Subject: Servo motor and drive for our feed axes

We build small CNC milling machines and need an AC servo motor with a holding brake, together with its drive, for the feed screws. One axis on each machine is vertical and must not drop when the power fails. We expect to take 4,000 sets a year.

The motor is rated 1.5 kW: 6 N m continuous at 2500 rpm, with 18 N m peak for acceleration. Some axes use a belt, which pulls up to 490 N sideways at the middle of the shaft key. With the power off the motor must hold 6 N m.

It bolts to our existing 130-frame seats: flange 130 mm square, pilot 110 h7 and 5 mm high, four 9 mm holes on a 145 mm circle. The shaft is 22 h6 and ends 57 mm from the mounting face. It has a 6 x 6 x 40 key to DIN 6885, 2.5 mm from the tip, and an M6 end thread 22 mm deep. Behind the face we have 260 mm, and above the shaft axis 125 mm, cables not counted. Coolant and chips reach the motor, so it must meet IP65. The surroundings are at 0 to 40 °C.

The drive hangs on M5 screws in our cabinet, in a space 125 mm wide, 185 mm deep and 230 mm high, plugs included but cables not. It gets three-phase 220 V behind a 16 A breaker. The machine also has 24 V DC. Motor and drive together may weigh 13 kg.

Our controller needs shaft position in steps of 0.005° or finer, and the angle within the turn must be known as soon as power returns. The controller talks over RS-485. A technician must be able to read alarms and change settings at the cabinet without a computer.

All external cables must unplug without opening either unit. The shaft end and connectors must reach us clean and undamaged.

---

## What the feed axis asks

Rated power is 6 N m × 262 rad/s = 1.57 kW. The belt's 490 N acts 34.5 mm ahead of the mounting face. The motor lives in coolant, the drive in a cabinet, so they are separate units joined by the machine's cables.

| Choice | Taken | Alternative | Why it loses |
|---|---|---|---|
| Torque path | direct, 1:1 | 3:1 gearbox, 2 N m at 7,500 rpm | 3 arcmin of gear play is 0.05°, ten times the position step asked |
| Rear bearing | ahead of the brake, span 100.5 mm | behind it, span about 170 mm | longer span, and no bearing keeps brake dust from the magnets |
| Position | absolute encoder | incremental encoder | must search for its reference after a power cut |
| Motor body | ribbed extrusion | die-cast sleeve | 1° of draft over 106 mm is 1.9 mm a side to bore away, and two lengths need two dies |
| Drive cooling | fan on the fins | bare fins | about 111 K rise, worked below |

## 6 N m inside a 130 mm square

The rotor is 72 mm over its banding in a 74 mm bore, a 1 mm gap. The stack is 64 mm long. Rated force at the gap is 6 / 0.0365 = 164 N over π × 73 × 64 = 14,700 mm², or 11 kPa. That is moderate for a magnet motor without a fan.

Twelve tooth coils work on eight poles. Each coil has 31 turns of two 0.8 mm wires, so 6 A gives 6.0 A/mm². With 12 × 51 g of copper, the winding loses about 58 W hot. I estimate 1.03 N m/A, still to be tested. Estimated voltage is 62 V per 1000 rpm, so its peak at 2500 rpm is 62 × 2.5 × 1.41 = 219 V, below the 310 V bus.

The housing is shrunk over the stator with 0.16 mm of interference. Aluminium outgrows steel by 11.5 × 10⁻⁶ per K, so the grip lasts for 0.16 / (122 × 11.5 × 10⁻⁶) = 114 K above room temperature, to about 134 °C. At the loosest H7/u7 fit, 0.13 mm, it ends near 113 °C; a spring pin still keeps the pack from turning.

## Belt pull, bearings and holding

The pull acts 48 mm ahead of the front bearing's middle. The front bearing takes 490 × 148.5 / 100.5 = 724 N and the rear 234 N. A 6205, rated about 14 kN, lasts (14,000 / 724)³ = 7,200 million turns, or 48,000 h at 2500 rpm. Bending at that bearing is 490 × 48 N mm on 25 mm, 15 MPa. At 18 N m the output key sees 1,636 N on 34 × 2.5 mm, 19 MPa. The bearing's circlip groove sees 3 × 14.3 = 43 MPa with its notch. C45 bears about 200 MPa in reversed bending and keys 100 MPa, so both hold.

The front bearing is held both ways, so the shaft end keeps its place. The rear 6204 floats against a wave washer.

The bought brake is spring-applied, 8 N m, and released by the machine's 24 V. It sits behind the middle shield in its own housing. Its key sees 8,000 / 9.5 = 842 N on 8 × 2.5 mm, 42 MPa.

The 17-bit encoder gives 360 / 131,072 = 0.0027° per step.

## Keeping coolant out

Each of the four spigots carries an O-ring of 2 mm cord in a 1.55 mm space, 22 % squeeze. Flat gaskets seal the cover, pedestal and large sockets. A lip seal runs on the shaft. The pedestal's metal collars pass through its gaskets, so the socket and housing stay earthed.

## Drive built on its heat sink

The sink is one side of the case and carries the power, driver and control boards, the module, resistor and fan; the display board sits on the front panel. I allow 4 % of 1.5 kW, 60 W, for losses. The fins give 18 gaps × 2 × 16 × 188 mm = 0.108 m². At 15 W/m²K under the fan the rise is 37 K; at 5 W/m²K without it, 111 K.

The power module is rated 30 A, against 18 × 1.41 = 25.4 A at peak torque. Mains current is about 1,570 / (0.9 × 1.73 × 220 × 0.65) = 7 A.

The front has a window for five digits, whose display isn't in the model yet, four keys, screw-terminal plugs, a three-way plug for RS-485, and two D-sub ports, capped for transport.

## How the pieces are made at 4,000 sets a year

| Pieces | Material | Process | What it asks of the shape |
|---|---|---|---|
| Three shields, encoder cover, pedestal | aluminium A380 | die casting; shields turned, cover milled | draft, cored pockets, 0.5 mm stock on machined faces |
| Stator and brake housings | 6063-T6 | one extrusion, sawn and bored | constant section |
| Laminations | M400-50A steel | stamping, interlocked in the die | pegs clear of the bore |
| Shaft | C45 | turned, milled, hardened, ground | steps falling away from the collar |
| Balance rings; brake spacer | 6061-T6; 11SMnPb30 | turning | plain rings |
| Slot liners, wedges | PET | cut from film; liners creased hot | constant section |
| End insulators; key caps; sleeve | PA6-GF30; ABS; LDPE | injection moulding | draft |
| Heat sink | 6063-T6 | extrusion, milled, tapped | fins along its length |
| Drive cover, front panel | DC01 steel | laser, bending, powder | 1 mm sheet, reliefs at bends |
| Mounting plate; bearing retainer | 5052-H32; S235 | laser | flat |
| Gaskets; overlay, labels; filter, insulating sheet | NBR; PET; PC | die cutting | flat |
| Boards | FR4 | etched, soldered | standoffs |

Bearings, seals, magnets, brake, encoder, sockets, dust caps, fan and electronic parts are bought.

## Leads, assembly and service

Three phase leads rise through a grommeted 10 mm hole under the pedestal, with a spare turn so the socket lifts off for soldering. The encoder cable has a similar turn. The fan lead is laid into a slit in the sink with its plug already on.

1. Line, wind and varnish the stator; shrink the housing over it.
2. Press rings and rotor pack on the shaft; fit magnets, banding and rear bearing.
3. Join the rotor to the front shield, then guide it into the stator.
4. Add middle shield, spacer, brake, brake housing and rear shield; draw them up with four M5 tie bolts.
5. Fit encoder, cover and sockets, then the caps and shaft sleeve for transport.
6. Build the drive outwards from the sink: boards, panel, cover, mounting plate, then hot-surface label, plugs and port caps.

The encoder is reached through four screws. The brake needs encoder and tie bolts out, and the encoder zeroed again.

## Check against the brief

- **6 N m at 2500 rpm, 18 N m peak:** to be tested, above all peak torque at full speed.
- **490 N belt pull:** met, about 48,000 h on the front bearing from the belt alone.
- **Holding 6 N m:** met, 8 N m brake.
- **Vertical axis at power failure:** not shown. The drive must hold the load from its bus until the brake closes, which leaves 8 − 6 = 2 N m to stop a moving one; the drop must be worked out from closing time, inertia and screw lead.
- **Flange and shaft seats:** met: 130 mm square, pilot 110 h7 × 5 mm, four 9 mm holes on 145 mm; shaft 22 h6 to 57 mm, key 6 × 6 × 40 at 2.5 mm from the tip, M6 × 22 mm.
- **Motor space:** met, 236 mm behind the face and 113 mm above the axis with the caps on; 125 mm leaves 14 mm over the power socket's rim, too little for a straight plug, so your cable needs an angled one that fits, or the pedestal must be lower; to be tested.
- **Drive space:** met with the plugs supplied, 111 × 165 × 206 mm over fan screws, ears and plugs; the D-sub plugs on your cables have 32 mm in front of the panel, less than most straight hoods need, so low ones must be chosen and tested. Slots take M5 screws.
- **16 A supply:** met at rated load, about 7 A. Peak torque at full speed is 18 × 262 = 4.7 kW, about 21 A for a moment; whether the breaker rides through it is to be tested.
- **Mass, 13 kg:** the pieces as drawn add up to about 12.5 kg, 1 kg more than first estimated; to be weighed.
- **Position:** met, 0.0027°, absolute within the turn.
- **RS-485, local settings:** the port and keys are there; the display must be added, then all tested with the drive's firmware.
- **Unplugging:** met, three sockets on the motor and five on the drive; the two earth screws are also outside the case.
- **Transport protection:** met; a sleeve covers the shaft end, caps or plugs cover the motor's sockets, and push-on caps cover the drive's two D-sub ports, which would otherwise rely on the packing.
- **IP65 and 40 °C surroundings:** to be tested.

Weak spots, all still open:

- The brake holds 8 N m, so it cannot stop a motor driving at peak torque. The machine's stop button must therefore open the drive's STOP input, which blocks the gate signals, and also cut the brake's 24 V, so that the brake closes on the load alone. You must still confirm this wiring.
- The brake's lead connector lies on the hot brake, at an estimated 110 °C, and is rated to 125 °C; if it runs hotter, it must move off the brake.
- PET liners limit the winding to about 130 °C, although the wire is class F. The winding's temperature at 6 N m in 40 °C must be worked out, with iron loss and the brake coil's 25 W; above 130 °C the liners and wedges need class F film.
- The shrink fit averages 0.16 / 122 × 69 GPa = 90 MPa in the housing, 119 MPa at the tightest fit, 0.21 mm, and more in its thin stretches. That peak must be set against the yield, about 170 MPa; if it is over, those thin stretches must be thickened.
- The drive depends on its fan, and heat from the braking resistor comes on top of the 60 W allowed. The sink can burn a technician at 40 + 37 = 77 °C with the fan running, and would reach 40 + 111 = 151 °C with it stopped. A hot-surface label therefore sits on the sink's front fin, beside the panel. The power module's thermistor reads more than the sink's average, by an estimated 60 W × 0.17 K/W = 10 K, so 87 °C at full load in 40 °C. At 100 °C on it the controller stops the motor, closes the brake and only then cuts the current. That leaves 13 K, room for at most 60 × 13 / 37 = 21 W of braking heat, and a trip halts the axis; the cut-out is to be tested with the firmware. Lowering 6 N m at full speed returns up to 1.57 kW, so the mean braking power must be worked out; above 21 W the resistor must leave the sink.

design.py (build123d, millimetres) builds the pieces and their assembly, and ends with product, the parts list, where each made piece names the folder of its shop programs. Its other words: bodies: what moves as one, the first standing still; joins: how the copies of a body hold; joints: a tree, each at 0 in the pose drawn; cables: drawn only; order: each copy with the way it comes from, and how far; show: about six seconds of the product at work; beside: lies by the product; yearly: how many are made in a year; spec: the ratings, loads, sizes and flows of such a product; drives: what moves each axis; tools: tool points with their payload. Part 1 of 3:

FILE: design.py
"""AC servo motor, 130 frame, 1.5 kW, 6 N m, with holding brake, and its 220 V drive."""
import math
from functools import cache

from build123d import *


UP, DOWN = (Align.CENTER, Align.CENTER, Align.MIN), (Align.CENTER, Align.CENTER, Align.MAX)
CUT, OVER = Mode.SUBTRACT, Rot(180, 0, 0)


def polar(r, degrees):
    return r * math.cos(math.radians(degrees)), r * math.sin(math.radians(degrees))


def ring_of(r, count, first=0):
    return [polar(r, first + 360 * k / count) for k in range(count)]


def square_of(pitch):
    return [(sx * pitch / 2, sy * pitch / 2) for sx, sy in ((1, 1), (-1, 1), (-1, -1), (1, -1))]


# ---------------------------------------------------------------- motor: z runs back from the flange face, y is up
FRAME, FLANGE_T, FLANGE_R = 130, 14, 9
HALF = FRAME / 2
PILOT_D, PILOT_H = 110, 5  # 130-frame servo flange: pilot 110 h7, four holes of 9 on 145
MOUNT_PCD, MOUNT_D = 145, 9
RECESS_D, RECESS_Z, HUB_D, RIB_W, RIB_Z = 100, -1, 62, 6, -4
PORT_PCD, PORT_ANGLE = 135, 30
TUBE_D, PAD_W = 128, 82
GROOVE_W, SIDE_GROOVE_FIRST, SIDE_GROOVE_PITCH = 2.5, 4.75, 4.6
SIDE_GROOVE_DEPTHS = (1.4, 2, 2.8, 4, 5.5, 3.5, 2, 2.5)
TOP_GROOVE_FIRST, TOP_GROOVE_PITCH, TOP_GROOVE_DEPTHS = 22.5, 4.9, (5.5, 3.5, 2, 2.5)
FLANK_GROOVES, FLANK_GROOVE_W, FLANK_GROOVE_DEPTH = (52.5, 56, 59.5), 1.8, 1.2
MID_Z, MID_T = 120, 7
BRAKE_Z = MID_Z + MID_T
REAR_Z, REAR_T = 181, 10
BACK_Z = REAR_Z + REAR_T
LENGTH = 236
BORE_D, FRONT_BORE_D = 122, 121
SPIGOT_H, SPIGOT_ID, SPIGOT_PLAY = 5.5, 114, 0.04
ORING_CORD, ORING_GROOVE_W, ORING_GROOVE_DEPTH, ORING_AT = 2, 2.5, 1.55, 2.4
STOCK, DRAFT_OUT, DRAFT_IN = 0.5, 1.5, 3  # machining stock and draft of the die castings
CLEAR = {3: 3.4, 4: 4.5, 5: 5.5}
PITCH = {3: 0.5, 4: 0.7, 5: 0.8, 6: 1, 12: 1}
POCKET_RIM, POCKET_FROM, POCKET_DEPTH, BLEND = 3, 38.5, 7, 0.8
HUB_CORES, HUB_CORE_D, HUB_CORE_PCD = 18, 3.4, 46.8
WEDGE_D, WEDGE_RIM, WEDGE_FROM, WEDGE_SHORT, WEDGE_LONG = 124.4, 1.8, 13.5, 27.5, 36.5
CBORE_D, CBORE_H, PORT_THREAD = 10, 5.5, 18
DOWEL_D, DOWEL_L, DOWEL_OUT, DOWEL_HOLE = 4, 10, 4.5, 6  # a spring pin clocks each joint once its spigot has entered
DOWEL_PCD, DOWEL_ANGLE = 131, 31

SHEET_T, SHEETS, STACK_Z = 0.5, 128, 34
STACK = SHEET_T * SHEETS
STACK_END = STACK_Z + STACK
INTERLOCK_D, INTERLOCK_H, INTERLOCK_FIT = 3, 0.25, 0.02  # half-sheared pegs by which the dies stack the sheets to packs
STATOR_INTERLOCK_PCD, ROTOR_INTERLOCK_PCD = 102, 47
SLOTS, STATOR_ID, SHRINK_FIT = 12, 74, 0.16  # H7/u7, shrunk on at 220 C: the housing grips up to 135 C
NOTCH_DEPTH, STATOR_PIN_D, STATOR_PIN_L, STATOR_PIN_OUT, STATOR_PIN_Z = 2.5, 5, 8, 2, 85  # tight in the pack's notch; its outer end locates the pedestal
TOOTH_W, SLOT_TOP, SLOT_FLOOR, SLOT_MOUTH, TIP_R = 11, 39.5, 53.5, 3, 38.3
LINER_T, LINER_R, LINER_GAP, LINER_CUFF = 0.25, 0.5, 3.4, 3  # wire to iron: 4 round the lips, 3 round the cuffs
INSULATOR_T, INSULATOR_D, INSULATOR_H, INSULATOR_WALL, SADDLE_R = 2, 119, 12, 1.6, 1.5
SADDLE_H = LINER_CUFF + SADDLE_R
SLOT_WEDGE_W, SLOT_WEDGE_T = 8.8, 1
COIL_FROM, COIL_TO, COIL_GAP = 40.4, 51.7, 1.5  # 31 turns of two 0.8 wires, with a lane for the winding needle
JUMPER_Z = STACK_END + 14.5
POLES, CORE_AF, CORE_SEAT, KNURL_FIT = 8, 58, 36, 0.06
MAGNET_W, ROTOR_D, BAND_T, CORE_RIB = 21.5, 72, 0.5, 1
MAGNET_CROWN = 20  # the air gap widens toward a pole's edges, which keeps cogging under 2 % of the rated torque
BALANCE_D, BALANCE_T, RING_EDGE, BALANCE_RECESS = 68, 5, 0.4, (52, 0.5)  # the rings bear on the pack's rim, clear of its pegs

SHAFT_D, SHAFT_TIP, SHAFT_STEP, TIP_THREAD = 22, -57, -7.5, 22  # 22 h6 shaft end, key to DIN 6885, M6 centre thread
KEY_W, KEY_L, KEY_END, KEY_DEPTH = 6, 40, 2.5, 3.5
FRONT_BEARING, FRONT_BEARING_Z = (25, 52, 15), 6  # 6205
REAR_BEARING, REAR_BEARING_Z = (20, 47, 14), 107  # 6204
JOURNAL_FIT = 0.01  # k6 under both bearings
SEAL, SEAL_Z, BALL_TRACK = (25, 40, 7), -4, 1.5
BEARING_NIP = 0.2  # the front bearing stands proud of its boss, so that the retainer clamps the narrowest ring (14.88)
FRONT_BEARING_END = FRONT_BEARING_Z + FRONT_BEARING[2]
FRONT_BOSS_END = FRONT_BEARING_END - BEARING_NIP
REAR_BEARING_END = REAR_BEARING_Z + REAR_BEARING[2]
BOSS_WALL = 4.5
RETAINER_D, RETAINER_ID, RETAINER_T, RETAINER_PCD, RETAINER_THREAD = 73, 45, 2, 63, 10
WAVE_OD, WAVE_ID, WAVE_T, WAVE_H, WAVE_GAP = 47, 39.2, 0.6, 2.2, 3  # open, so that it clings in its bore
COLLAR_D, COLLAR_T, FRONT_SHOULDER_D, REAR_SHOULDER_D = 39, 4, 31, 26
CIRCLIP_T, CIRCLIP_SLOT, FRONT_GROOVE_D, BRAKE_GROOVE_D = 1.2, 1.3, 23.9, 18  # DIN 471
BRAKE_D, BRAKE_L, BRAKE_PCD, BRAKE_SLEEVE, BRAKE_BORE = 103, 49.8, 90, 9, 19
BRAKE_FLANGE, BRAKE_DISC, BRAKE_PLATE, BRAKE_GAP, BRAKE_HUB_D, BRAKE_HUB_L = 7, 7, 6, 0.2, 30, 20
HUB_Z = BRAKE_Z + BRAKE_FLANGE
HUB_END = HUB_Z + BRAKE_HUB_L
BRAKE_KEY_L, BRAKE_THREAD = 14, 13
SPACER_D, SPACER_BORE, SPACER_L = 24.5, BRAKE_BORE + 0.05, HUB_Z - REAR_BEARING_END
NECK_D, NECK_Z, STUB_D, STUB_Z, SHAFT_END, STUB_THREAD = 15, 159, 9, 193, 208, 10
ENCODER_D, ENCODER_L, ENCODER_HUB_D, ENCODER_WINGS, ENCODER_WALL_Z = 48, 28, 14, 61, 209
REAR_WEB, REAR_HOLE_D, COVER_PILOT_D, COVER_PILOT_H = 4, 20, 85.4, 3
COVER_D, COVER_END_D, COVER_WALL, COVER_PCD, EAR_D, EAR_T = 92, 86, 3, 106, 11, 6
COVER_PAD_Y, COVER_POCKET_W, COVER_RIBS, COVER_RIB_D = 56, 25, (-24, -12, 0, 12, 24), 97
BRAKE_SEAT_D, BRAKE_SEAT_H, ENCODER_SEAT_D = BRAKE_D + 0.05, 2, 73
BRAKE_LINK, BRAKE_LINK_Y = (24, 8, 7), 40  # the leads' in-line connector lies on the brake's back
GASKET_T, GASKET_SQUEEZED = 1, 0.8
COVER_Z = BACK_Z + GASKET_SQUEEZED

PEDESTAL_W, PEDESTAL_H, PEDESTAL_Z = 40, 20.5, 96
PEDESTAL_BORE, PEDESTAL_FLOOR, PEDESTAL_COLLAR = 31, 2, 33.4
SOCKET_W, SOCKET_T, SOCKET_PITCH, SOCKET_THREAD = 38, 2.5, 31, 7  # YD28 square-flange socket
SOCKET_D, SOCKET_H, SOCKET_BACK_D, SOCKET_BACK, SOCKET_CUPS = 32, 24, 20, 7, 4
CAP_D, CAP_FROM, LID_D, LID_T, CAP_TAB, STRAP_W, STRAP_OUT = 37, 10.5, 41, 1.6, 29, 9, 29
SOCKET_HOLE_D, ENCODER_SOCKET_Z, BRAKE_SOCKET_Z = 22, COVER_Z + PEDESTAL_W / 2, 167
LEAD_HOLE_D, LEAD_HOLE_Z, LUG_Z, LUG_T, LUG_BEND = 10, 104, 93, 1.6, 60
PLATE_W, PLATE_L, SMALL_PLATE_L, FILM_T = 30, 52, 26, 0.2
TOP_PLATE_Z, SIDE_PLATE_Z, SMALL_PLATE_Z = 42, 69, 143
SLEEVE_WALL, SLEEVE_L, SLEEVE_GRIP, SLEEVE_TIGHT, SLEEVE_KEY_H = 1, 49.5, 2.5, 0.15, 14.3
SLEEVE_DIMPLE_D, SLEEVE_DIMPLE = 7, 0.3
SEMS_WASHER_T = 1

FRONT_PORTS = ring_of(PORT_PCD / 2, 4, PORT_ANGLE)
TIE_PORTS = ring_of(PORT_PCD / 2, 4, 90 - PORT_ANGLE)
FRONT_DOWEL, REAR_DOWEL = polar(DOWEL_PCD / 2, -DOWEL_ANGLE), polar(DOWEL_PCD / 2, DOWEL_ANGLE)
STATOR_INTERLOCKS, ROTOR_INTERLOCKS = ring_of(STATOR_INTERLOCK_PCD / 2, SLOTS // 2), ring_of(ROTOR_INTERLOCK_PCD / 2, POLES // 2)
MOUNT_HOLES = ring_of(MOUNT_PCD / 2, 4, 45)
RETAINER_HOLES = ring_of(RETAINER_PCD / 2, 3, 90)
BRAKE_HOLES = ring_of(BRAKE_PCD / 2, 3, 270)
COVER_HOLES = ring_of(COVER_PCD / 2, 4, 45)
WING_HOLES = ring_of(ENCODER_WINGS / 2, 2)
SOCKET_HOLES = square_of(SOCKET_PITCH)

# ---------------------------------------------------------------- drive: x from the heat sink, y back from the panel, z up
DRIVE_AT, DRIVE_TURN = (120, 33, 0), 13
CASE_W, CASE_D, CASE_H, SKIN, BEND_R, LIP, LIP_END, RELIEF = 60, 150, 190, 1, 1, 15, 8, 1.5
SINK_Y, SINK_FACE, SINK_ROOT, FIN_TIP = 10, 5, -1, -17
FINS, FIN_PITCH, FIN_ROOT_T, FIN_TIP_T, END_FIN_T = 19, 7.6, 1.9, 1.4, 3.5
TUCK = 2.5  # the panel's edge stands in a groove of the sink
BACK_T, BACK_H, BACK_SLOT_W, BACK_SLOT_DEPTH, BACK_SLOT_PITCH = 3, 206, 6.5, 10.5, 44
BACK_EAR_W, BACK_EAR_H = 14, 20  # two slotted ears rest on screws set in the wall beforehand
SINK_MID = (SINK_FACE + SINK_ROOT) / 2
TOP_SCREWS_Y, EARTH_X, EARTH_Z = (18, 108), -6, (8, 18)
BACK_SCREWS_Z, LIP_SCREWS_Z, SIDE_SCREWS_Z = (15, 95, 180), (25, 175), (20, 115)
LIP_SCREW_X, SIDE_SCREW_Y, SINK_LEG, SINK_LEG_T, BACK_SCREW_X = 51, 9, 14, 4, 9.5
TOP_SCREW_THREAD, FLUSH_HEAD_D = 8, 6.72  # ISO 10642 M3
VENT_W, VENT_L, VENT_PITCH, VENTS, VENT_Y, VENT_Z = 3, 30, 8, 13, 34, (35, 155)
PCB_T, LOW_POST, HIGH_POST, DISPLAY_POST = 1.6, 12, 30, 8
POWER_X = SINK_FACE + LOW_POST
POWER_TOP = POWER_X + PCB_T
CONTROL_X = POWER_TOP + HIGH_POST
DISPLAY_Y = SKIN + DISPLAY_POST
PCB_FRONT, POWER_BACK, POWER_Z, POWER_NOTCH = 2, 146, (6, 184), (20, 125)
CONTROL_BACK, CONTROL_Z, DISPLAY_X, DISPLAY_Z = 90, (6, 125), (5.5, 57.5), (127, 187)
BIG_PITCH, SMALL_PITCH, MAINS_Z, MOTOR_Z, BUS_Z = 7.62, 3.81, 93.5, 37, 114
HEADER_H, HEADER_L, SMALL_HEADER_H, SMALL_HEADER_L = 8.6, 12, 7.25, 9.2
DSUB_H, CONTROL_PORT, ENCODER_PORT = 12.5, (77.5, 47.04, 38.4), (34, 24.99, 16.3)  # z, posts, shell: D-sub sizes B and E
DSUB_X = CONTROL_X - DSUB_H / 2
DSUB_CAP_FROM, DSUB_CAP_WALL, DSUB_CAP_TIGHT = 2, 1, 0.05  # the cap passes between the jack posts and stays clear of the overlay
KEY_X, KEY_PITCH, KEY_Z, KEY_SIZE, KEY_PROUD = 17, 10.5, 139, 8, 1.5
KEY_TRAVEL, SWITCH_HOLE_D = 0.25, 1.1  # tactile switch 6 x 6 x 9.5
LAMP_X, LAMP_Z, LAMP_D = 51, (154.5, 147.5), 3
WINDOW_Z, WINDOW_W, WINDOW_H, FILTER_W, DIGIT_PITCH, DIGITS = 169, 43, 13, 52, 8.6, 5
OVERLAY_T, OVERLAY_EDGE = 0.5, 2
HEAT_LABEL_W, HEAT_LABEL_L, HEAT_LABEL_AT = 14, 28, (-8.4, 95)  # hot-surface warning on the sink's front fin
FAN_W, FAN_T, FAN_PITCH, FAN_Z, GUARD_T = 60, 15, 50, 68, 1.6
MODULE_W, MODULE_L, MODULE_PITCH, MODULE_Z = 33.8, 48, 53, 66  # EasyPIM 1B
RESISTOR_W, RESISTOR_T, RESISTOR_Z, RESISTOR_EAR = 30, 7, 153, 1.5
CAPACITOR_D, CAPACITOR_H, CAPACITORS = 35, 35, ((111, 42), (111, 80))
RELAY_AT, CHARGER_AT, SUPPLIES = (112, 109), (112, 123), ((60, 160), (108, 160))
LINK_AT, DISPLAY_LINK_AT, RIBBON_AT = (58, 120), (20, 108), (31, 182)
FAN_LINK_AT, RESISTOR_LINK_AT = (98, 11), (28, 142)
DRIVER_Y, DRIVER_Z, DRIVER_ROWS, DRIVER_POST, PIN_PITCH = (51.5, 92), (17, 115.5), range(24, 103, 13), 11, 2.54
GATE_HEADERS, LOW_HEADER_AT, SIGNAL_HEADER_AT = [(86.3, z - PIN_PITCH) for z in DRIVER_ROWS[:3]], (88.5, 83.5), (LINK_AT[0], 112)


def fin_y(k):
    return SINK_Y + END_FIN_T / 2 + k * FIN_PITCH


def gap_y(k):
    return fin_y(k + 0.5)


FAN_Y, FAN_SCREW_SPAN = fin_y(5), 50.8
FAN_SCREWS = [(FAN_Y + sy * FAN_SCREW_SPAN / 2, FAN_Z + sz * FAN_PITCH / 2) for sy in (-1, 1) for sz in (-1, 1)]
FAN_LEAD_AT, FAN_LEAD_D, FAN_LEAD_SLIT = (gap_y(11), 5), 5, 3  # the lead is laid in from the edge with its plug on
MODULE_Y = gap_y(4)
MODULE_SCREWS = [(MODULE_Y, MODULE_Z + s * MODULE_PITCH / 2) for s in (-1, 1)]
RESISTOR_SCREWS = [(gap_y(4), RESISTOR_Z), (gap_y(14), RESISTOR_Z)]
CONTROL_POSTS = [(gap_y(1), 11), (gap_y(9), 11), (gap_y(2), 121), (gap_y(9), 121)]
POWER_POSTS = [(gap_y(16), 11), (gap_y(16), 179), (gap_y(2), 179)]
DISPLAY_POSTS = [(x, z) for x in (10, 52) for z in (131, 182)]
KEYS_X = [KEY_X + k * KEY_PITCH for k in range(4)]


# ---------------------------------------------------------------- shared features
def half_section(points):
    """A turned profile, given as (radius, z), as a face in the XZ plane."""
    return Face(Wire.make_polygon([(r, 0, z) for r, z in points]))


def drafted(d, root, tip, draft):
    """A round cone with diameter d at z = root, which narrows toward z = tip."""
    small = d / 2 - abs(tip - root) * math.tan(math.radians(draft))
    return Solid.revolve(half_section([(0, root), (d / 2, root), (small, tip), (0, tip)]), 360, Axis.Z)


def rod(d, low, high):
    return Solid.make_cylinder(d / 2, abs(high - low), Plane.XY.offset(min(low, high)))


def at_each(places, solid):
    return [Pos(*p) * solid for p in places]


def blind_thread(m, depth):
    """A tapped hole running down from z = 0, with the drill's run-on below it."""
    core, run = (m - PITCH[m]) / 2, depth + 3 * PITCH[m]
    return Solid.revolve(half_section([(0, 0), (m / 2, 0), (m / 2, -depth), (core, -depth), (core, -run), (0, -run - 0.6 * core)]), 360, Axis.Z)


def drilled(d, depth):
    """A blind hole running down from z = 0, with the drill's point."""
    return Solid.revolve(half_section([(0, 0), (d / 2, 0), (d / 2, -depth), (0, -depth - 0.3 * d)]), 360, Axis.Z)


def spigot_profile(bore, root, way):
    """Outline of a spigot with its O-ring groove and lead-in, from the shoulder to the tip."""
    r, floor = (bore - SPIGOT_PLAY) / 2, bore / 2 - ORING_GROOVE_DEPTH
    near, far = ORING_AT - ORING_GROOVE_W / 2, ORING_AT + ORING_GROOVE_W / 2
    return [(a, root + way * b) for a, b in ((r, 0), (r, near), (floor, near), (floor, far), (r, far), (r, SPIGOT_H - 0.5), (r - 0.5, SPIGOT_H))]


@cache
def body_outline():
    """The round tube with its four flat pads."""
    with BuildSketch() as outline:
        Circle(TUBE_D / 2)
        RectangleRounded(FRAME, PAD_W, 1.5)
        RectangleRounded(PAD_W, FRAME, 1.5)
    return outline.sketch.face()


def shield_plate(root, tip):
    """The body's outline as a casting, drafted from z = root to z = tip."""
    less = 2 * abs(tip - root) * math.tan(math.radians(DRAFT_OUT))
    with BuildPart() as plate:
        add(drafted(TUBE_D + less / 2, root, tip, DRAFT_OUT))
        for turn in (0, 90):
            for z, grow in ((root, less / 2), (tip, -less / 2)):
                with BuildSketch(Plane.XY.offset(z)):
                    RectangleRounded(FRAME + grow, PAD_W + grow, 1.5 + grow / 2, rotation=turn)
            loft()
    return plate.part


def rib(inner, outer, width, root, tip, angle, draft=DRAFT_IN):
    """A radial rib with drafted flanks, as wide as width at z = root."""
    thin = width / 2 - abs(tip - root) * math.tan(math.radians(draft))
    face = Face(Wire.make_polygon([(inner, -width / 2, root), (inner, width / 2, root), (inner, thin, tip), (inner, -thin, tip)]))
    return Solid.extrude(face, (outer - inner, 0, 0)).rotate(Axis.Z, angle)


# ---------------------------------------------------------------- motor body
@cache
def housing_section():
    """The ribbed extrusion, before it is bored."""
    with BuildSketch() as section:
        add(body_outline())
        rows = [(0, SIDE_GROOVE_FIRST, SIDE_GROOVE_PITCH, SIDE_GROOVE_DEPTHS), (90, TOP_GROOVE_FIRST, TOP_GROOVE_PITCH, TOP_GROOVE_DEPTHS)]
        for turn, first, pitch, depths in rows:
            for k, depth in enumerate(depths):
                with Locations(Rot(0, 0, turn), Rot(0, 0, turn + 180)), Locations(*[(HALF, s * (first + k * pitch)) for s in (-1, 1)]):
                    RectangleRounded(2 * depth, GROOVE_W, 0.8, mode=CUT)
        with PolarLocations(0, 4), Locations(*[(x, s * PAD_W / 2) for x in FLANK_GROOVES for s in (-1, 1)]):
            RectangleRounded(FLANK_GROOVE_W, 2 * FLANK_GROOVE_DEPTH, 0.6, mode=CUT)
    return section.sketch.face()


def on_top(z, y=HALF):
    """A plane on the motor's top whose z points up and whose x is the product's x."""
    return Plane((0, y, z), x_dir=(-1, 0, 0), z_dir=(0, 1, 0))


def mouth(bore, end, way):
    """A bore's lead-in for the O-ring, from the end face inward."""
    return [(bore / 2 + 0.5, end), (bore / 2, end + 0.8 * way)]


STATOR_HOUSING_BORE = [*mouth(FRONT_BORE_D, FLANGE_T, 1), (FRONT_BORE_D / 2, STACK_Z), (BORE_D / 2, STACK_Z), *mouth(BORE_D, MID_Z, -1)[::-1]]
BRAKE_HOUSING_BORE = [*mouth(BORE_D, BRAKE_Z, 1), *mouth(BORE_D, REAR_Z, -1)[::-1]]


def make_stator_housing():
    with BuildPart() as housing:
        extrude(Pos(0, 0, FLANGE_T) * housing_section(), MID_Z - FLANGE_T, dir=(0, 0, 1))
        revolve(half_section([(0, FLANGE_T), *STATOR_HOUSING_BORE, (0, MID_Z)]), mode=CUT)
        for face, ports, dowel in ((Pos(0, 0, FLANGE_T) * OVER, FRONT_PORTS, FRONT_DOWEL), (Pos(0, 0, MID_Z), TIE_PORTS, REAR_DOWEL)):
            add([*at_each(ports, face * blind_thread(5, PORT_THREAD)), Pos(*dowel) * face * drilled(DOWEL_D, DOWEL_HOLE)], mode=CUT)
        with Locations(on_top(PEDESTAL_Z)), Locations(*SOCKET_HOLES):
            Cylinder(1.5, 8, align=DOWN, mode=CUT)
        for d, z in ((LEAD_HOLE_D, LEAD_HOLE_Z), (4, LUG_Z), (STATOR_PIN_D, STATOR_PIN_Z)):  # phase leads, earth screw and stator pin
            with Locations(on_top(z)):
                Cylinder(d / 2, 8, align=DOWN, mode=CUT)
    return housing.part


def make_brake_housing():
    with BuildPart() as housing:
        extrude(Pos(0, 0, BRAKE_Z) * housing_section(), REAR_Z - BRAKE_Z, dir=(0, 0, 1))
        revolve(half_section([(0, BRAKE_Z), *BRAKE_HOUSING_BORE, (0, REAR_Z)]), mode=CUT)
        add(at_each(TIE_PORTS, rod(CLEAR[5], BRAKE_Z, REAR_Z)), mode=CUT)
        add([face * drilled(DOWEL_D, DOWEL_HOLE) for face in (Pos(*REAR_DOWEL, BRAKE_Z) * OVER, Pos(*REAR_DOWEL, REAR_Z))], mode=CUT)
        with Locations(on_top(BRAKE_SOCKET_Z)):
            Cylinder(6, 8, align=DOWN, mode=CUT)  # M12 x 1 for the brake socket
    return housing.part


def pad_pockets(root, depth, ends):
    """Wedges that core a shield's pads out between the spigot and the edge, from WEDGE_FROM off their middles to y = ends. One long wedge gives way to the dowel."""
    with BuildPart() as wedges:
        for end in ends:
            for z, less in ((root, 0), (root + depth, abs(depth) * math.tan(math.radians(DRAFT_IN)))):
                with BuildSketch(Plane.XY.offset(z)) as opening:
                    with Locations((HALF - WEDGE_RIM - less, (end + math.copysign(WEDGE_FROM, end)) / 2)):
                        Rectangle(HALF / 4, abs(end) - WEDGE_FROM - 2 * less, align=(Align.MAX, Align.CENTER))
                    Circle(WEDGE_D / 2 + less, mode=CUT)
                    fillet(opening.vertices(), 1.1 - less)
            loft()
    short, long = wedges.solids().sort_by(SortBy.VOLUME)
    return [short.mirror(Plane.XZ), short, *[wedge.rotate(Axis.Z, turn) for wedge in (short, long) for turn in (90, 180, 270)]]


@cache
def flange_pockets():
    """The flange's corners, cored out from behind down to the bolts' seats, its pads, its hub and the dowel's hole."""
    back, side = FLANGE_T + STOCK, HALF - POCKET_RIM - POCKET_FROM
    with BuildPart() as corner:
        with BuildSketch(Plane.XY.offset(back)) as opening:
            with Locations((POCKET_FROM, POCKET_FROM)):
                Rectangle(side, side, align=Align.MIN)
            fillet(opening.vertices().sort_by_distance((0, 0, 0))[-1], FLANGE_R - POCKET_RIM)
            Circle(WEDGE_D / 2, mode=CUT)
            fillet(opening.vertices().sort_by_distance((0, 0, 0))[:4], 2)
        extrude(amount=-POCKET_DEPTH, taper=DRAFT_IN)
        fillet(corner.edges().group_by(Axis.Z)[0], BLEND)
    hub = at_each(ring_of(HUB_CORE_PCD / 2, HUB_CORES, 10), drafted(HUB_CORE_D, FRONT_BEARING_Z + STOCK, RECESS_Z, DRAFT_IN + 0.5))
    dowel = Pos(*FRONT_DOWEL) * drafted(DOWEL_D - 0.3, back, 3, DRAFT_IN)
    return [*[corner.part.rotate(Axis.Z, turn) for turn in range(0, 360, 90)], *pad_pockets(back, -POCKET_DEPTH - 1.5, (WEDGE_SHORT, -WEDGE_LONG)), *hub, dowel]


@cache
def rear_pockets():
    return [*pad_pockets(REAR_Z - STOCK, POCKET_DEPTH, (-WEDGE_SHORT, WEDGE_LONG)), Pos(*REAR_DOWEL) * drafted(DOWEL_D - 0.3, REAR_Z - STOCK, BACK_Z - 2.5, DRAFT_IN + 1)]


def floor_edges(casting, z, inner, outer):
    """The edges round a casting's floor at z, between two radii."""
    return [e for e in casting.edges().filter_by_position(Axis.Z, z - 0.01, z + 0.01) if e.bounding_box().size.Z < 0.01 and inner < math.hypot((e @ 0.5).X, (e @ 0.5).Y) < outer]


@cache
def front_shield_casting():
    back, boss_d = FLANGE_T + STOCK, FRONT_BEARING[1] + 2 * BOSS_WALL + 2
    floor, tip, boss_end = RECESS_Z + 4, FLANGE_T + SPIGOT_H, FRONT_BOSS_END + STOCK
    with BuildPart() as shield:
        with BuildSketch(Plane.XY.offset(back)):
            RectangleRounded(FRAME + 0.3, FRAME + 0.3, FLANGE_R)
        extrude(amount=-back - STOCK, taper=DRAFT_OUT)
        add(drafted(PILOT_D + 2 * STOCK + 0.3, 0, -PILOT_H, DRAFT_IN))
        add(drafted(FRONT_BORE_D + 2 * STOCK + 0.4, FLANGE_T, tip, DRAFT_IN))
        add(drafted(RECESS_D, -PILOT_H, RECESS_Z, 5), mode=CUT)
        add(drafted(HUB_D + 0.7, RECESS_Z, -PILOT_H, 5))
        add([rib(HUB_D / 2 - 2, RECESS_D / 2 + 1, RIB_W, RECESS_Z, RIB_Z, a, 6) for a in (45, 135, 225, 315)])
        add(drafted(SPIGOT_ID, tip, floor, DRAFT_IN), mode=CUT)
        add(drafted(boss_d, floor, boss_end, DRAFT_IN))
        fillet(floor_edges(shield, floor, 0, HALF), 2 * BLEND)
        add(at_each(RETAINER_HOLES, drafted(9.3, floor, boss_end, 2)))
        add([rib(boss_d / 2 - 2, SPIGOT_ID / 2 + 1, 4, floor, FLANGE_T - 2, a) for a in range(30, 390, 60)])
        add(drafted(FRONT_BEARING[1] - 0.5, boss_end, FRONT_BEARING_Z + STOCK, 2), mode=CUT)
        add(drafted(SEAL[1] - 0.6, -PILOT_H, SEAL_Z + SEAL[2] - STOCK, DRAFT_IN), mode=CUT)
        add(drafted(SEAL[1] - 4, FRONT_BEARING_Z + 1, 0, DRAFT_IN), mode=CUT)
        add(at_each(MOUNT_HOLES, drafted(MOUNT_D - 0.4, back, -STOCK, 2.5)), mode=CUT)
        add(at_each(FRONT_PORTS, drafted(CBORE_D - 0.5, -STOCK, CBORE_H - STOCK, 4.5)), mode=CUT)
        add(at_each(FRONT_PORTS, drafted(CLEAR[5] - 0.3, back, 0, DRAFT_IN)), mode=CUT)
        add(flange_pockets(), mode=CUT)
        add(at_each(RETAINER_HOLES, drafted(3.1, boss_end, boss_end - 7, 3.5)), mode=CUT)
        fillet(floor_edges(shield, RECESS_Z, 0, HALF), BLEND)
    return shield.part


PILOT = [(PILOT_D / 2 - 0.5, -PILOT_H), (PILOT_D / 2, -PILOT_H + 0.5), (PILOT_D / 2, 0)]
FRONT_SHIELD_BORE = [(SEAL[1] / 2 + 0.6, -PILOT_H), (SEAL[1] / 2, -PILOT_H + 0.6), (SEAL[1] / 2, SEAL_Z + SEAL[2]), (SEAL[1] / 2 - 1.5, SEAL_Z + SEAL[2]),
                     (SEAL[1] / 2 - 1.5, FRONT_BEARING_Z - 1), (RETAINER_ID / 2, FRONT_BEARING_Z - 1), (RETAINER_ID / 2, FRONT_BEARING_Z),
                     (FRONT_BEARING[1] / 2, FRONT_BEARING_Z), (FRONT_BEARING[1] / 2, FRONT_BOSS_END - 0.5), (FRONT_BEARING[1] / 2 + 0.5, FRONT_BOSS_END)]


def make_front_shield():
    with BuildPart() as shield:
        add(front_shield_casting())
        revolve(half_section([*PILOT, (FRAME, 0), (FRAME, -PILOT_H)]), mode=CUT)
        revolve(half_section([*spigot_profile(FRONT_BORE_D, FLANGE_T, 1), (FRAME, FLANGE_T + SPIGOT_H), (FRAME, FLANGE_T)]), mode=CUT)
        revolve(half_section([(0, -PILOT_H), *FRONT_SHIELD_BORE, (40, FRONT_BOSS_END), (40, FRONT_BOSS_END + 1), (0, FRONT_BOSS_END + 1)]), mode=CUT)
        add(at_each(MOUNT_HOLES, rod(MOUNT_D, 0, FLANGE_T)), mode=CUT)
        add(at_each(FRONT_PORTS, rod(CLEAR[5], 0, FLANGE_T)), mode=CUT)
        add(at_each(FRONT_PORTS, rod(CBORE_D, 0, CBORE_H)), mode=CUT)
        add(at_each(RETAINER_HOLES, Pos(0, 0, FRONT_BOSS_END) * blind_thread(4, RETAINER_THREAD)), mode=CUT)
        add(Pos(*FRONT_DOWEL, FLANGE_T) * drilled(DOWEL_D, DOWEL_L - DOWEL_OUT), mode=CUT)
    return shield.part


WAVE_FLOOR = REAR_BEARING_END + WAVE_H
MID_SHIELD_BORE = [(REAR_BEARING[1] / 2 + 0.5, REAR_BEARING_Z), (REAR_BEARING[1] / 2 + 0.01, REAR_BEARING_Z + 0.5), (REAR_BEARING[1] / 2 + 0.01, WAVE_FLOOR),
                   (BRAKE_HUB_D / 2, WAVE_FLOOR), (BRAKE_HUB_D / 2, BRAKE_Z)]
BRAKE_SEAT_TOP = BRAKE_Z + BRAKE_SEAT_H
BRAKE_REGISTER = [(BRAKE_SEAT_D / 2 + 0.5, BRAKE_SEAT_TOP), (BRAKE_SEAT_D / 2, BRAKE_SEAT_TOP - 0.5), (BRAKE_SEAT_D / 2, BRAKE_Z)]


@cache
def middle_shield_casting():
    web, front, back = WAVE_FLOOR - STOCK, MID_Z - SPIGOT_H, BRAKE_Z + SPIGOT_H
    boss_d, boss_end = REAR_BEARING[1] + 2 * BOSS_WALL + 2, REAR_BEARING_Z - STOCK
    with BuildPart() as shield:
        add(shield_plate(BRAKE_Z + STOCK, MID_Z - STOCK))
        add(drafted(BORE_D + 2 * STOCK + 0.4, MID_Z, front, DRAFT_IN))
        add(drafted(BORE_D + 2 * STOCK + 0.4, BRAKE_Z, back, DRAFT_IN))
        add(drafted(SPIGOT_ID + 1, front, web, DRAFT_IN + 1), mode=CUT)
        add([drafted(SPIGOT_ID + 1, back, BRAKE_SEAT_TOP, 5), drafted(BRAKE_D - 0.6, BRAKE_SEAT_TOP, BRAKE_Z + STOCK, 8)], mode=CUT)
        add(drafted(boss_d, web, boss_end, DRAFT_IN))
        add(at_each(BRAKE_HOLES, drafted(12, web, BRAKE_Z - BRAKE_THREAD + 1, DRAFT_IN)))
        add([rib(boss_d / 2 - 2, SPIGOT_ID / 2 + 1.5, 4, web, front + 2.5, a, 4) for a in range(30, 390, 60)])
        fillet(floor_edges(shield, web, 0, HALF) + floor_edges(shield, BRAKE_SEAT_TOP, BRAKE_D / 2, SPIGOT_ID / 2 + 1), BLEND)
        add(drafted(REAR_BEARING[1] - 0.5, boss_end, web, 2), mode=CUT)
        add(drafted(BRAKE_HUB_D - 0.6, BRAKE_Z + STOCK, web - 1, 4.5), mode=CUT)
        add(at_each(TIE_PORTS, drafted(CLEAR[5] - 0.3, BRAKE_Z + STOCK, MID_Z - STOCK, 3.5)), mode=CUT)
        add(at_each(BRAKE_HOLES, drafted(4, BRAKE_Z + STOCK, BRAKE_Z - BRAKE_THREAD, DRAFT_IN)), mode=CUT)
    return shield.part


def make_middle_shield():
    with BuildPart() as shield:
        add(middle_shield_casting())
        revolve(half_section([*spigot_profile(BORE_D, MID_Z, -1), (FRAME, MID_Z - SPIGOT_H), (FRAME, MID_Z)]), mode=CUT)
        revolve(half_section([*spigot_profile(BORE_D, BRAKE_Z, 1), (FRAME, BRAKE_Z + SPIGOT_H), (FRAME, BRAKE_Z)]), mode=CUT)
        add(rod(70, REAR_BEARING_Z - 1, REAR_BEARING_Z), mode=CUT)
        revolve(half_section([(0, REAR_BEARING_Z), *MID_SHIELD_BORE, (0, BRAKE_Z)]), mode=CUT)
        revolve(half_section([(0, BRAKE_SEAT_TOP), *BRAKE_REGISTER, (0, BRAKE_Z)]), mode=CUT)
        add([*at_each(TIE_PORTS, rod(CLEAR[5], MID_Z, BRAKE_Z)), Pos(*REAR_DOWEL) * rod(DOWEL_D, MID_Z, BRAKE_Z)], mode=CUT)
        add(at_each(BRAKE_HOLES, rod(5, BRAKE_Z - BRAKE_THREAD, BRAKE_Z)), mode=CUT)
    return shield.part


@cache
def rear_shield_casting():
    web, front, back = BACK_Z - REAR_WEB, REAR_Z - SPIGOT_H, BACK_Z + STOCK
    with BuildPart() as shield:
        add(shield_plate(REAR_Z - STOCK, back))
        add(drafted(BORE_D + 2 * STOCK + 0.4, REAR_Z, front, DRAFT_IN))
        add(drafted(COVER_PILOT_D + 2 * STOCK + 0.4, BACK_Z, BACK_Z + COVER_PILOT_H + 1, DRAFT_IN + 2))
        add(drafted(COVER_PILOT_D - 6, BACK_Z + COVER_PILOT_H + 1, back, 6), mode=CUT)
        add(drafted(SPIGOT_ID + 1, front, web, DRAFT_IN), mode=CUT)
        add(at_each(COVER_HOLES, drafted(10, web, REAR_Z + 2, 5)))
        add(at_each(WING_HOLES, drafted(8, web, REAR_Z + 3.5, 6)))
        fillet(floor_edges(shield, web, 0, HALF) + floor_edges(shield, back, 0, COVER_PILOT_D / 2 - 1), BLEND)
        add([drafted(REAR_HOLE_D - 0.6, web, back, 4.5), *rear_pockets()], mode=CUT)
        add(at_each(TIE_PORTS, drafted(CBORE_D - 0.5, back, BACK_Z - CBORE_H + STOCK, 4.5)), mode=CUT)
        add(at_each(TIE_PORTS, drafted(CLEAR[5] - 0.3, REAR_Z - STOCK, BACK_Z, 4.5)), mode=CUT)
    return shield.part


COVER_PILOT = [(COVER_PILOT_D / 2, BACK_Z), (COVER_PILOT_D / 2, BACK_Z + COVER_PILOT_H + 0.5), (COVER_PILOT_D / 2 - 0.5, BACK_Z + COVER_PILOT_H + 1)]


def make_rear_shield():
    with BuildPart() as shield:
        add(rear_shield_casting())
        revolve(half_section([*spigot_profile(BORE_D, REAR_Z, -1), (FRAME, REAR_Z - SPIGOT_H), (FRAME, REAR_Z)]), mode=CUT)
        revolve(half_section([*COVER_PILOT, (FRAME, COVER_PILOT[-1][1]), (FRAME, BACK_Z)]), mode=CUT)
        add([rod(ENCODER_SEAT_D, BACK_Z, BACK_Z + 1), rod(REAR_HOLE_D, REAR_Z, BACK_Z)], mode=CUT)
        add(at_each(TIE_PORTS, rod(CLEAR[5], REAR_Z, BACK_Z)), mode=CUT)
        add(at_each(TIE_PORTS, rod(CBORE_D, BACK_Z - CBORE_H, BACK_Z)), mode=CUT)
        add(at_each(COVER_HOLES, rod(4, REAR_Z, BACK_Z)) + at_each(WING_HOLES, rod(3, REAR_Z, BACK_Z)), mode=CUT)
        add(Pos(*REAR_DOWEL, REAR_Z) * OVER * drilled(DOWEL_D, DOWEL_L - DOWEL_OUT), mode=CUT)
    return shield.part


def tapered_block(width, top, low, high, draft):
    """A block from the axis up to y = top, which narrows from z = low to z = high."""
    less = (high - low) * math.tan(math.radians(draft))
    with BuildPart() as block:
        for z, off in ((low, 0), (high, less)):
            with BuildSketch(Plane.XY.offset(z)):
                RectangleRounded(width - 2 * off, top - off, 2, align=(Align.CENTER, Align.MIN))
        loft()
    return block.part


COVER_RIM, COVER_PAD_END = COVER_Z - STOCK, COVER_Z + PEDESTAL_W
COVER_CONE = math.degrees(math.atan((COVER_D - COVER_END_D) / 2 / (LENGTH - COVER_RIM)))


@cache
def cover_hollows():
    """The encoder's room, the pocket under the socket and the ears' holes."""
    pocket = tapered_block(COVER_POCKET_W, COVER_PAD_Y - COVER_WALL, COVER_RIM, COVER_PAD_END - COVER_WALL, 1.6)
    room = drafted(COVER_D - 2 * COVER_WALL, COVER_RIM, LENGTH - COVER_WALL, COVER_CONE)
    return [*[hollow.fillet(1.5, hollow.edges().group_by(Axis.Z)[-1]) for hollow in (room, pocket)], *at_each(COVER_HOLES, drafted(CLEAR[4] + 0.9, COVER_RIM, COVER_Z + EAR_T, 3.8))]


@cache
def encoder_cover_casting():
    rim, pad_end = COVER_RIM, COVER_PAD_END
    with BuildPart() as cover:
        add(drafted(COVER_D, rim, LENGTH, COVER_CONE))
        fillet(cover.edges().group_by(Axis.Z)[-1], 3)
        add(tapered_block(PEDESTAL_W + 1, COVER_PAD_Y + 0.9, rim, pad_end, 0.8))
        add(at_each(COVER_HOLES, drafted(EAR_D, rim, COVER_Z + EAR_T, DRAFT_IN)))
        add([rib(COVER_D / 2 - 3, COVER_PCD / 2, EAR_D - 2, rim, COVER_Z + EAR_T, a) for a in (45, 135, 225, 315)])
        for side in (0, 180):
            for angle in COVER_RIBS:
                for z, thick, reach in ((rim, 3.6, COVER_RIB_D / 2), (LENGTH - 5, 2.2, COVER_RIB_D / 2 - 1.5)):
                    with BuildSketch(Plane.XY.offset(z).rotated((0, 0, side + angle))), Locations((reach, 0)):
                        RectangleRounded(10, thick, 0.8, align=(Align.MAX, Align.CENTER))
                loft()
        add(cover_hollows(), mode=CUT)
    return cover.part


def make_encoder_cover():
    with BuildPart() as cover:
        add(encoder_cover_casting())
        add(rod(2 * FRAME, COVER_Z - 1, COVER_Z), mode=CUT)
        with Locations(on_top(ENCODER_SOCKET_Z, COVER_PAD_Y)):
            Box(FRAME, FRAME, 2, align=UP, mode=CUT)
            Cylinder(SOCKET_HOLE_D / 2, 6, align=DOWN, mode=CUT)
            with Locations(*SOCKET_HOLES):
                add(blind_thread(3, SOCKET_THREAD), mode=CUT)
    return cover.part


FLOOR_HOLES = [(LEAD_HOLE_D, LEAD_HOLE_Z), (CLEAR[4], LUG_Z), (STATOR_PIN_D + 0.2, STATOR_PIN_Z)]  # phase leads, earth screw and stator pin


def make_pedestal():
    """The earth screw clamps its floor to the housing, and a collar at each end passes through the gasket, metal to metal."""
    low, top = -GASKET_SQUEEZED, PEDESTAL_H + GASKET_SQUEEZED
    with BuildPart() as pedestal:
        with BuildSketch():
            RectangleRounded(PEDESTAL_W + 0.6, PEDESTAL_W + 0.6, 2.5)
        extrude(amount=PEDESTAL_H, taper=1.1)
        add([drafted(PEDESTAL_COLLAR, 0, low, 5), drafted(PEDESTAL_COLLAR, PEDESTAL_H, top, 5)])
        add(drafted(PEDESTAL_BORE, top, PEDESTAL_FLOOR, 2), mode=CUT)
        fillet(floor_edges(pedestal, PEDESTAL_FLOOR, 0, PEDESTAL_BORE / 2), BLEND)
        add([Pos(0, z - PEDESTAL_Z) * drafted(d + 0.3, low, PEDESTAL_FLOOR, DRAFT_IN) for d, z in FLOOR_HOLES], mode=CUT)
        add(at_each(SOCKET_HOLES, drafted(CLEAR[3] + 1.6, 0, PEDESTAL_H, 2.2)), mode=CUT)
    return pedestal.part


def make_socket_gasket():
    with BuildPart() as gasket:
        with BuildSketch():
            RectangleRounded(SOCKET_W, SOCKET_W, 2.5)
            Circle(PEDESTAL_COLLAR / 2 + 0.2, mode=CUT)
            with Locations(*SOCKET_HOLES):
                Circle(1.6, mode=CUT)
        extrude(amount=GASKET_T)
    return gasket.part


def make_cover_gasket():
    with BuildPart() as gasket:
        with BuildSketch():
            Circle(COVER_D / 2)
            RectangleRounded(PEDESTAL_W, COVER_PAD_Y, 2, align=(Align.CENTER, Align.MIN))
            with PolarLocations(COVER_PCD / 2 - 4, 4, 45):
                SlotCenterToCenter(8, EAR_D - 2)
            Circle(COVER_PILOT_D / 2 + 0.2, mode=CUT)
            with Locations(*COVER_HOLES):
                Circle(CLEAR[4] / 2, mode=CUT)
        extrude(amount=GASKET_T)
    return gasket.part


def film(width, length, thick, corner=2):
    with BuildPart() as sheet:
        with BuildSketch():
            RectangleRounded(width, length, corner)
        extrude(amount=thick)
    return sheet.part


def make_nameplate():
    return film(PLATE_W, PLATE_L, FILM_T)


def make_brake_label():
    return film(PLATE_W, SMALL_PLATE_L, FILM_T)


def make_bearing_retainer():
    with BuildPart() as retainer:
        with BuildSketch():
            Circle(RETAINER_D / 2)
            Circle(RETAINER_ID / 2, mode=CUT)
            with Locations(*RETAINER_HOLES):
                Circle(CLEAR[4] / 2, mode=CUT)
        extrude(amount=RETAINER_T)
    return retainer.part


# ---------------------------------------------------------------- stator
HALF_SLOT = 180 / SLOTS


def slot_half_width(u):
    """Half the slot's width at the radius u, between parallel-sided teeth."""
    return u * math.tan(math.radians(HALF_SLOT)) - TOOTH_W / 2 / math.cos(math.radians(HALF_SLOT))


SLOT_SIDE = [(STATOR_ID / 2 - 2, SLOT_MOUTH / 2), (TIP_R, SLOT_MOUTH / 2), (SLOT_TOP, slot_half_width(SLOT_TOP)), (SLOT_FLOOR, slot_half_width(SLOT_FLOOR))]
SLOT_OUTLINE = [(u, -v) for u, v in SLOT_SIDE] + SLOT_SIDE[::-1]
NOTCH_OUTLINE = [(side * STATOR_PIN_D / 2, BORE_D / 2 + rise) for side, rise in ((-1, -NOTCH_DEPTH), (1, -NOTCH_DEPTH), (1, 0.4), (-1, 0.4))]
LIP_SLOPE = (SLOT_TOP - TIP_R) / (slot_half_width(SLOT_TOP) - SLOT_MOUTH / 2)
LINER_SIDE = [(TIP_R + LIP_SLOPE * (LINER_GAP - SLOT_MOUTH) / 2, LINER_GAP / 2), *SLOT_SIDE[2:]]  # under the tooth's tip, then along its flank
SLOT_WEDGE_AT = TIP_R + LIP_SLOPE * (SLOT_WEDGE_W - SLOT_MOUTH) / 2 + LINER_T * math.hypot(1, LIP_SLOPE)  # on the liner's lips


def interlock(places):
    """A pit in a sheet's underside and the peg above it, which is tight in the next sheet's pit."""
    add(at_each(places, rod(INTERLOCK_D, SHEET_T, SHEET_T + INTERLOCK_H)))
    add(at_each(places, rod(INTERLOCK_D - INTERLOCK_FIT, 0, INTERLOCK_H)), mode=CUT)


def make_stator_lamination():
    with BuildPart() as lamination:
        with BuildSketch():
            Circle((BORE_D + SHRINK_FIT) / 2)
            Circle(STATOR_ID / 2, mode=CUT)
            with PolarLocations(0, SLOTS, HALF_SLOT):
                Polygon(*SLOT_OUTLINE, align=None, mode=CUT)
            Polygon(*NOTCH_OUTLINE, align=None, mode=CUT)
        extrude(amount=SHEET_T)
        interlock(STATOR_INTERLOCKS)
    return lamination.part


def make_slot_liner():
    with BuildPart() as liner:
        with BuildSketch(Plane.XY.offset(-LINER_CUFF)):
            with BuildLine():
                FilletPolyline(*[(u, -v) for u, v in LINER_SIDE], *LINER_SIDE[::-1], radius=LINER_R + LINER_T)
                offset(amount=LINER_T, side=Side.LEFT)
            make_face()
        extrude(amount=STACK + 2 * LINER_CUFF)
    return liner.part


def make_slot_wedge():
    return film(SLOT_WEDGE_W, STACK + 2 * LINER_CUFF, SLOT_WEDGE_T, 1)


@cache
def saddle_hollows():
    """They core the saddles out, and take the last sheet's pegs."""
    with BuildPart() as hollows:
        with BuildSketch(), PolarLocations((SLOT_TOP + SLOT_FLOOR) / 2 + 1, SLOTS):
            RectangleRounded(SLOT_FLOOR - SLOT_TOP - 1, TOOTH_W - 2 * INSULATOR_WALL, 1)
        extrude(amount=SADDLE_H - INSULATOR_WALL, taper=2)
    return hollows.solids()


def make_end_insulator():
    fence = SLOT_FLOOR + 1.2
    with BuildPart() as insulator:
        with BuildSketch():
            Circle(INSULATOR_D / 2)
            Circle(STATOR_ID / 2 + 0.6, mode=CUT)
            with PolarLocations(0, SLOTS, HALF_SLOT):
                Polygon(*SLOT_OUTLINE, align=None, mode=CUT)
        extrude(amount=INSULATOR_T)
        revolve(half_section([(fence, INSULATOR_T), (fence + INSULATOR_WALL, INSULATOR_T), (fence + INSULATOR_WALL - 0.15, INSULATOR_H), (fence + 0.15, INSULATOR_H)]))
        with BuildPart(mode=Mode.PRIVATE) as tooth:
            with Locations((SLOT_TOP, 0)):  # a rounded saddle under the coil's end
                Box(fence + 0.5 - SLOT_TOP, TOOTH_W, SADDLE_H, align=(Align.MIN, Align.CENTER, Align.MIN))
            fillet(tooth.edges().filter_by(Axis.X).group_by(Axis.Z)[-1], SADDLE_R)
            with BuildSketch(Plane.XY.offset(INSULATOR_T)), Locations((COIL_FROM - 1.4, 0)):  # a cheek keeps it out of the bore
                Rectangle(INSULATOR_WALL, TOOTH_W - 0.4)
            extrude(amount=INSULATOR_H - INSULATOR_T, taper=1)
        with PolarLocations(0, SLOTS):
            add(tooth.part)
        add(saddle_hollows(), mode=CUT)
    return insulator.part


def coil_build(r):
    """How thick a coil is wound at a radius."""
    return r * math.tan(math.radians(HALF_SLOT)) - COIL_GAP - TOOTH_W / 2 - LINER_T


def make_coil():
    window_w, window_l = TOOTH_W + 2 * LINER_T, STACK + 2 * SADDLE_H
    with BuildPart() as coil:
        for r in (COIL_FROM, COIL_TO):
            build = coil_build(r)
            with BuildSketch(Plane.YZ.offset(r)):
                RectangleRounded(window_w + 2 * build, window_l + 2 * build, build + SADDLE_R)
        loft()
        with BuildSketch(Plane.YZ):
            RectangleRounded(window_w, window_l, SADDLE_R)
        extrude(amount=HALF, mode=CUT)
    return coil.part


# ---------------------------------------------------------------- rotor
BALANCE_Z = STACK_Z - BALANCE_T
CORE_END = STACK_END + BALANCE_T
FRONT_GROOVE_Z = FRONT_BEARING_Z - CIRCLIP_SLOT
# Steps of the shaft from its tip: (diameter, where it ends)
SHAFT_STEPS = [(SHAFT_D, SHAFT_STEP), (FRONT_BEARING[0] + JOURNAL_FIT, FRONT_BEARING_END), (FRONT_SHOULDER_D, BALANCE_Z - COLLAR_T), (COLLAR_D, BALANCE_Z),
               (CORE_SEAT + KNURL_FIT, CORE_END), (REAR_SHOULDER_D, REAR_BEARING_Z), (REAR_BEARING[0] + JOURNAL_FIT, REAR_BEARING_END - 0.5), (BRAKE_BORE - 0.02, NECK_Z),
               (NECK_D, STUB_Z), (STUB_D - 0.02, SHAFT_END)]
KEY_MID, BRAKE_KEY_MID = SHAFT_TIP + KEY_END + KEY_L / 2, HUB_Z + BRAKE_HUB_L / 2


def shaft_profile():
    """(radius, z) from the tip to the encoder's stub, with a lead-in on each step."""
    points, start, collar = [], SHAFT_TIP, BALANCE_Z
    for d, end in SHAFT_STEPS:
        lead = 1 if end <= FRONT_BEARING_END else 0.35
        points += [(d / 2 - lead, start), (d / 2, start + lead), (d / 2, end)] if end <= collar else [(d / 2, start), (d / 2, end - lead), (d / 2 - lead, end)]
        start = end
    return points


def key_plane(d, z):
    """On the floor of a keyway in a seat of diameter d."""
    return Plane((KEY_DEPTH - d / 2, 0, z), x_dir=(0, 0, 1), z_dir=(-1, 0, 0))


def make_shaft():
    with BuildPart() as shaft:
        revolve(half_section([(0, SHAFT_TIP), *shaft_profile(), (0, SHAFT_END)]))
        for d, z in ((FRONT_GROOVE_D, FRONT_GROOVE_Z), (BRAKE_GROOVE_D, HUB_END)):
            revolve(half_section([(d / 2, z), (d, z), (d, z + CIRCLIP_SLOT), (d / 2, z + CIRCLIP_SLOT)]), mode=CUT)
        for d, z, length in ((SHAFT_D, KEY_MID, KEY_L), (BRAKE_BORE, BRAKE_KEY_MID, BRAKE_KEY_L)):
            with BuildSketch(key_plane(d, z)):
                SlotOverall(length, KEY_W)
            extrude(amount=KEY_W, mode=CUT)
        add(Location((0, 0, SHAFT_TIP), (180, 0, 0)) * blind_thread(6, TIP_THREAD), mode=CUT)
        add(Pos(0, 0, SHAFT_END) * blind_thread(4, STUB_THREAD), mode=CUT)
    return shaft.part

def core_outline():
    """Eight flats, with a rib at each corner that locates the magnets."""
    seat, edge = CORE_AF / 2, MAGNET_W / 2 + 0.1
    flat = [(seat + CORE_RIB, -edge), (seat, -edge), (seat, edge), (seat + CORE_RIB, edge)]
    return [tuple(Vector(p).rotate(Axis.Z, 360 / POLES * k))[:2] for k in range(POLES) for p in flat]


def make_rotor_lamination():
    with BuildPart() as lamination:
        with BuildSketch():
            Polygon(*core_outline(), align=None)
            Circle(CORE_SEAT / 2, mode=CUT)
        extrude(amount=SHEET_T)
        interlock(ROTOR_INTERLOCKS)
    return lamination.part


CROWN_CENTRE = ROTOR_D / 2 - BAND_T - MAGNET_CROWN


def make_magnet():
    with BuildPart() as magnet:
        with BuildSketch():
            with Locations((CROWN_CENTRE, 0)):
                Circle(MAGNET_CROWN)
            with Locations((CORE_AF / 2, 0)):
                Rectangle(ROTOR_D, MAGNET_W, align=(Align.MIN, Align.CENTER), mode=Mode.INTERSECT)
        extrude(amount=STACK)
    return magnet.part


def turned_ring(bore, outside, width, edge=0.0):
    with BuildPart() as ring:
        Cylinder(outside / 2, width, align=UP)
        Cylinder(bore / 2, width, align=UP, mode=CUT)
        if edge:
            chamfer(ring.edges().filter_by(GeomType.CIRCLE), edge)
    return ring.part


def make_rotor_banding():
    """The tape lies on each magnet's crown and runs straight to the next."""
    with BuildPart() as band:
        with BuildSketch():
            centres = RegularPolygon(CROWN_CENTRE, POLES)
            offset(centres, MAGNET_CROWN + BAND_T)
            offset(centres, MAGNET_CROWN, mode=CUT)
        extrude(amount=STACK)
    return band.part


def make_balance_ring():
    recess_d, recess = BALANCE_RECESS
    with BuildPart() as ring:
        add(rod(BALANCE_D, 0, BALANCE_T))
        add([rod(CORE_SEAT, 0, BALANCE_T), rod(recess_d, BALANCE_T - recess, BALANCE_T)], mode=CUT)
        chamfer(ring.edges().filter_by(GeomType.CIRCLE).filter_by(lambda edge: abs(2 * edge.radius - recess_d) > 1), RING_EDGE)
    return ring.part


def make_brake_spacer():
    return turned_ring(SPACER_BORE, SPACER_D, SPACER_L, RING_EDGE)


def sleeve_section(grow):
    with BuildSketch() as section:
        Circle(SHAFT_D / 2 + grow)
        RectangleRounded(SLEEVE_KEY_H + grow, KEY_W + 0.4 + 2 * grow, 0.5 + grow, align=(Align.MAX, Align.CENTER))
        fillet([v for v in section.vertices() if abs(math.hypot(v.X, v.Y) - SHAFT_D / 2 - grow) < 0.01 and v.X < 0], 0.4)
    return section.sketch.face()


SLEEVE_FLARE = SLEEVE_L * math.tan(math.radians(0.6))


@cache
def sleeve_hollow():
    """The closed end grips the shaft, the rest is drafted."""
    with BuildPart() as hollow:
        extrude(sleeve_section(-SLEEVE_TIGHT), SLEEVE_GRIP, dir=(0, 0, 1))
        loft([Pos(0, 0, SLEEVE_GRIP) * sleeve_section(-SLEEVE_TIGHT), Pos(0, 0, SLEEVE_L) * sleeve_section(SLEEVE_FLARE)])
    return hollow.part


def make_shaft_sleeve():
    """z = 0 lies on the shaft's tip."""
    with BuildPart() as sleeve:
        loft([Pos(0, 0, -SLEEVE_WALL) * sleeve_section(SLEEVE_WALL), Pos(0, 0, SLEEVE_L) * sleeve_section(SLEEVE_WALL + SLEEVE_FLARE)])
        chamfer(sleeve.edges().group_by(Axis.Z)[0], 0.5)
        add([sleeve_hollow(), drafted(SLEEVE_DIMPLE_D, -SLEEVE_WALL, SLEEVE_DIMPLE - SLEEVE_WALL, 60)], mode=CUT)
    return sleeve.part


# ---------------------------------------------------------------- bought parts of the motor
def make_cap_screw(m, length, washer=0.0):
    """With washer: a captive sealing washer of that thickness lies under the head."""
    head, key = {4: (7, 3), 5: (8.5, 4)}[m]
    top = washer + m
    with BuildPart() as screw:
        revolve(half_section([(0, -length), (0.38 * m, -length), (m / 2, 0.12 * m - length), (m / 2, 0), (head / 2, 0), (head / 2, top - 0.1 * m), (head / 2 - 0.08 * m, top), (0, top)]))
        if washer:
            add(rod(head + 0.8, 0, washer))
        with BuildSketch(Plane.XY.offset(top)):
            RegularPolygon(key / 2, 6, major_radius=False)
        extrude(amount=-0.55 * m, mode=CUT)
    return screw.part


def make_pan_screw(m, length, washer=0.0):
    """With washer: a SEMS screw, whose captive washers are that thick."""
    head, high = {3: (5.6, 2.4), 4: (8, 3.1)}[m]
    seat = [(head / 2 + 0.7, 0), (head / 2 + 0.7, washer / 2), (head / 2, washer / 2)] if washer else [(head / 2, 0)]
    top = washer + high
    with BuildPart() as screw:
        revolve(half_section([(0, -length), (0.38 * m, -length), (m / 2, 0.12 * m - length), (m / 2, 0), *seat, (head / 2, washer + 0.45 * high), (0.42 * head, washer + 0.8 * high), (0.29 * head, top), (0, top)]))
        with Locations((0, 0, top)):
            Box(m, 0.22 * m, 0.55 * high, align=DOWN, mode=CUT)
            Box(0.22 * m, m, 0.55 * high, align=DOWN, mode=CUT)
    return screw.part


def make_countersunk_screw(length):
    with BuildPart() as screw:
        revolve(half_section([(0, -length), (1.2, -length), (1.5, 0.3 - length), (1.5, 1.5 - FLUSH_HEAD_D / 2), (FLUSH_HEAD_D / 2, 0), (0, 0)]))
        with BuildSketch():
            RegularPolygon(1, 6, major_radius=False)
        extrude(amount=-1.3, mode=CUT)
    return screw.part


def make_bearing_rings(size):
    bore, outside, width = size
    race = bore + 0.32 * (outside - bore)
    with BuildPart() as inner:
        add(turned_ring(bore, race, width))
        with Locations((0, 0, width / 2)):
            Torus(race / 2, BALL_TRACK)
    with BuildPart() as outer:
        add(turned_ring(race + 0.6, outside, width, 0.3))
        with Locations((0, 0, width / 2)):
            Torus(race / 2, BALL_TRACK + 0.03, mode=CUT)
    return inner.part, outer.part
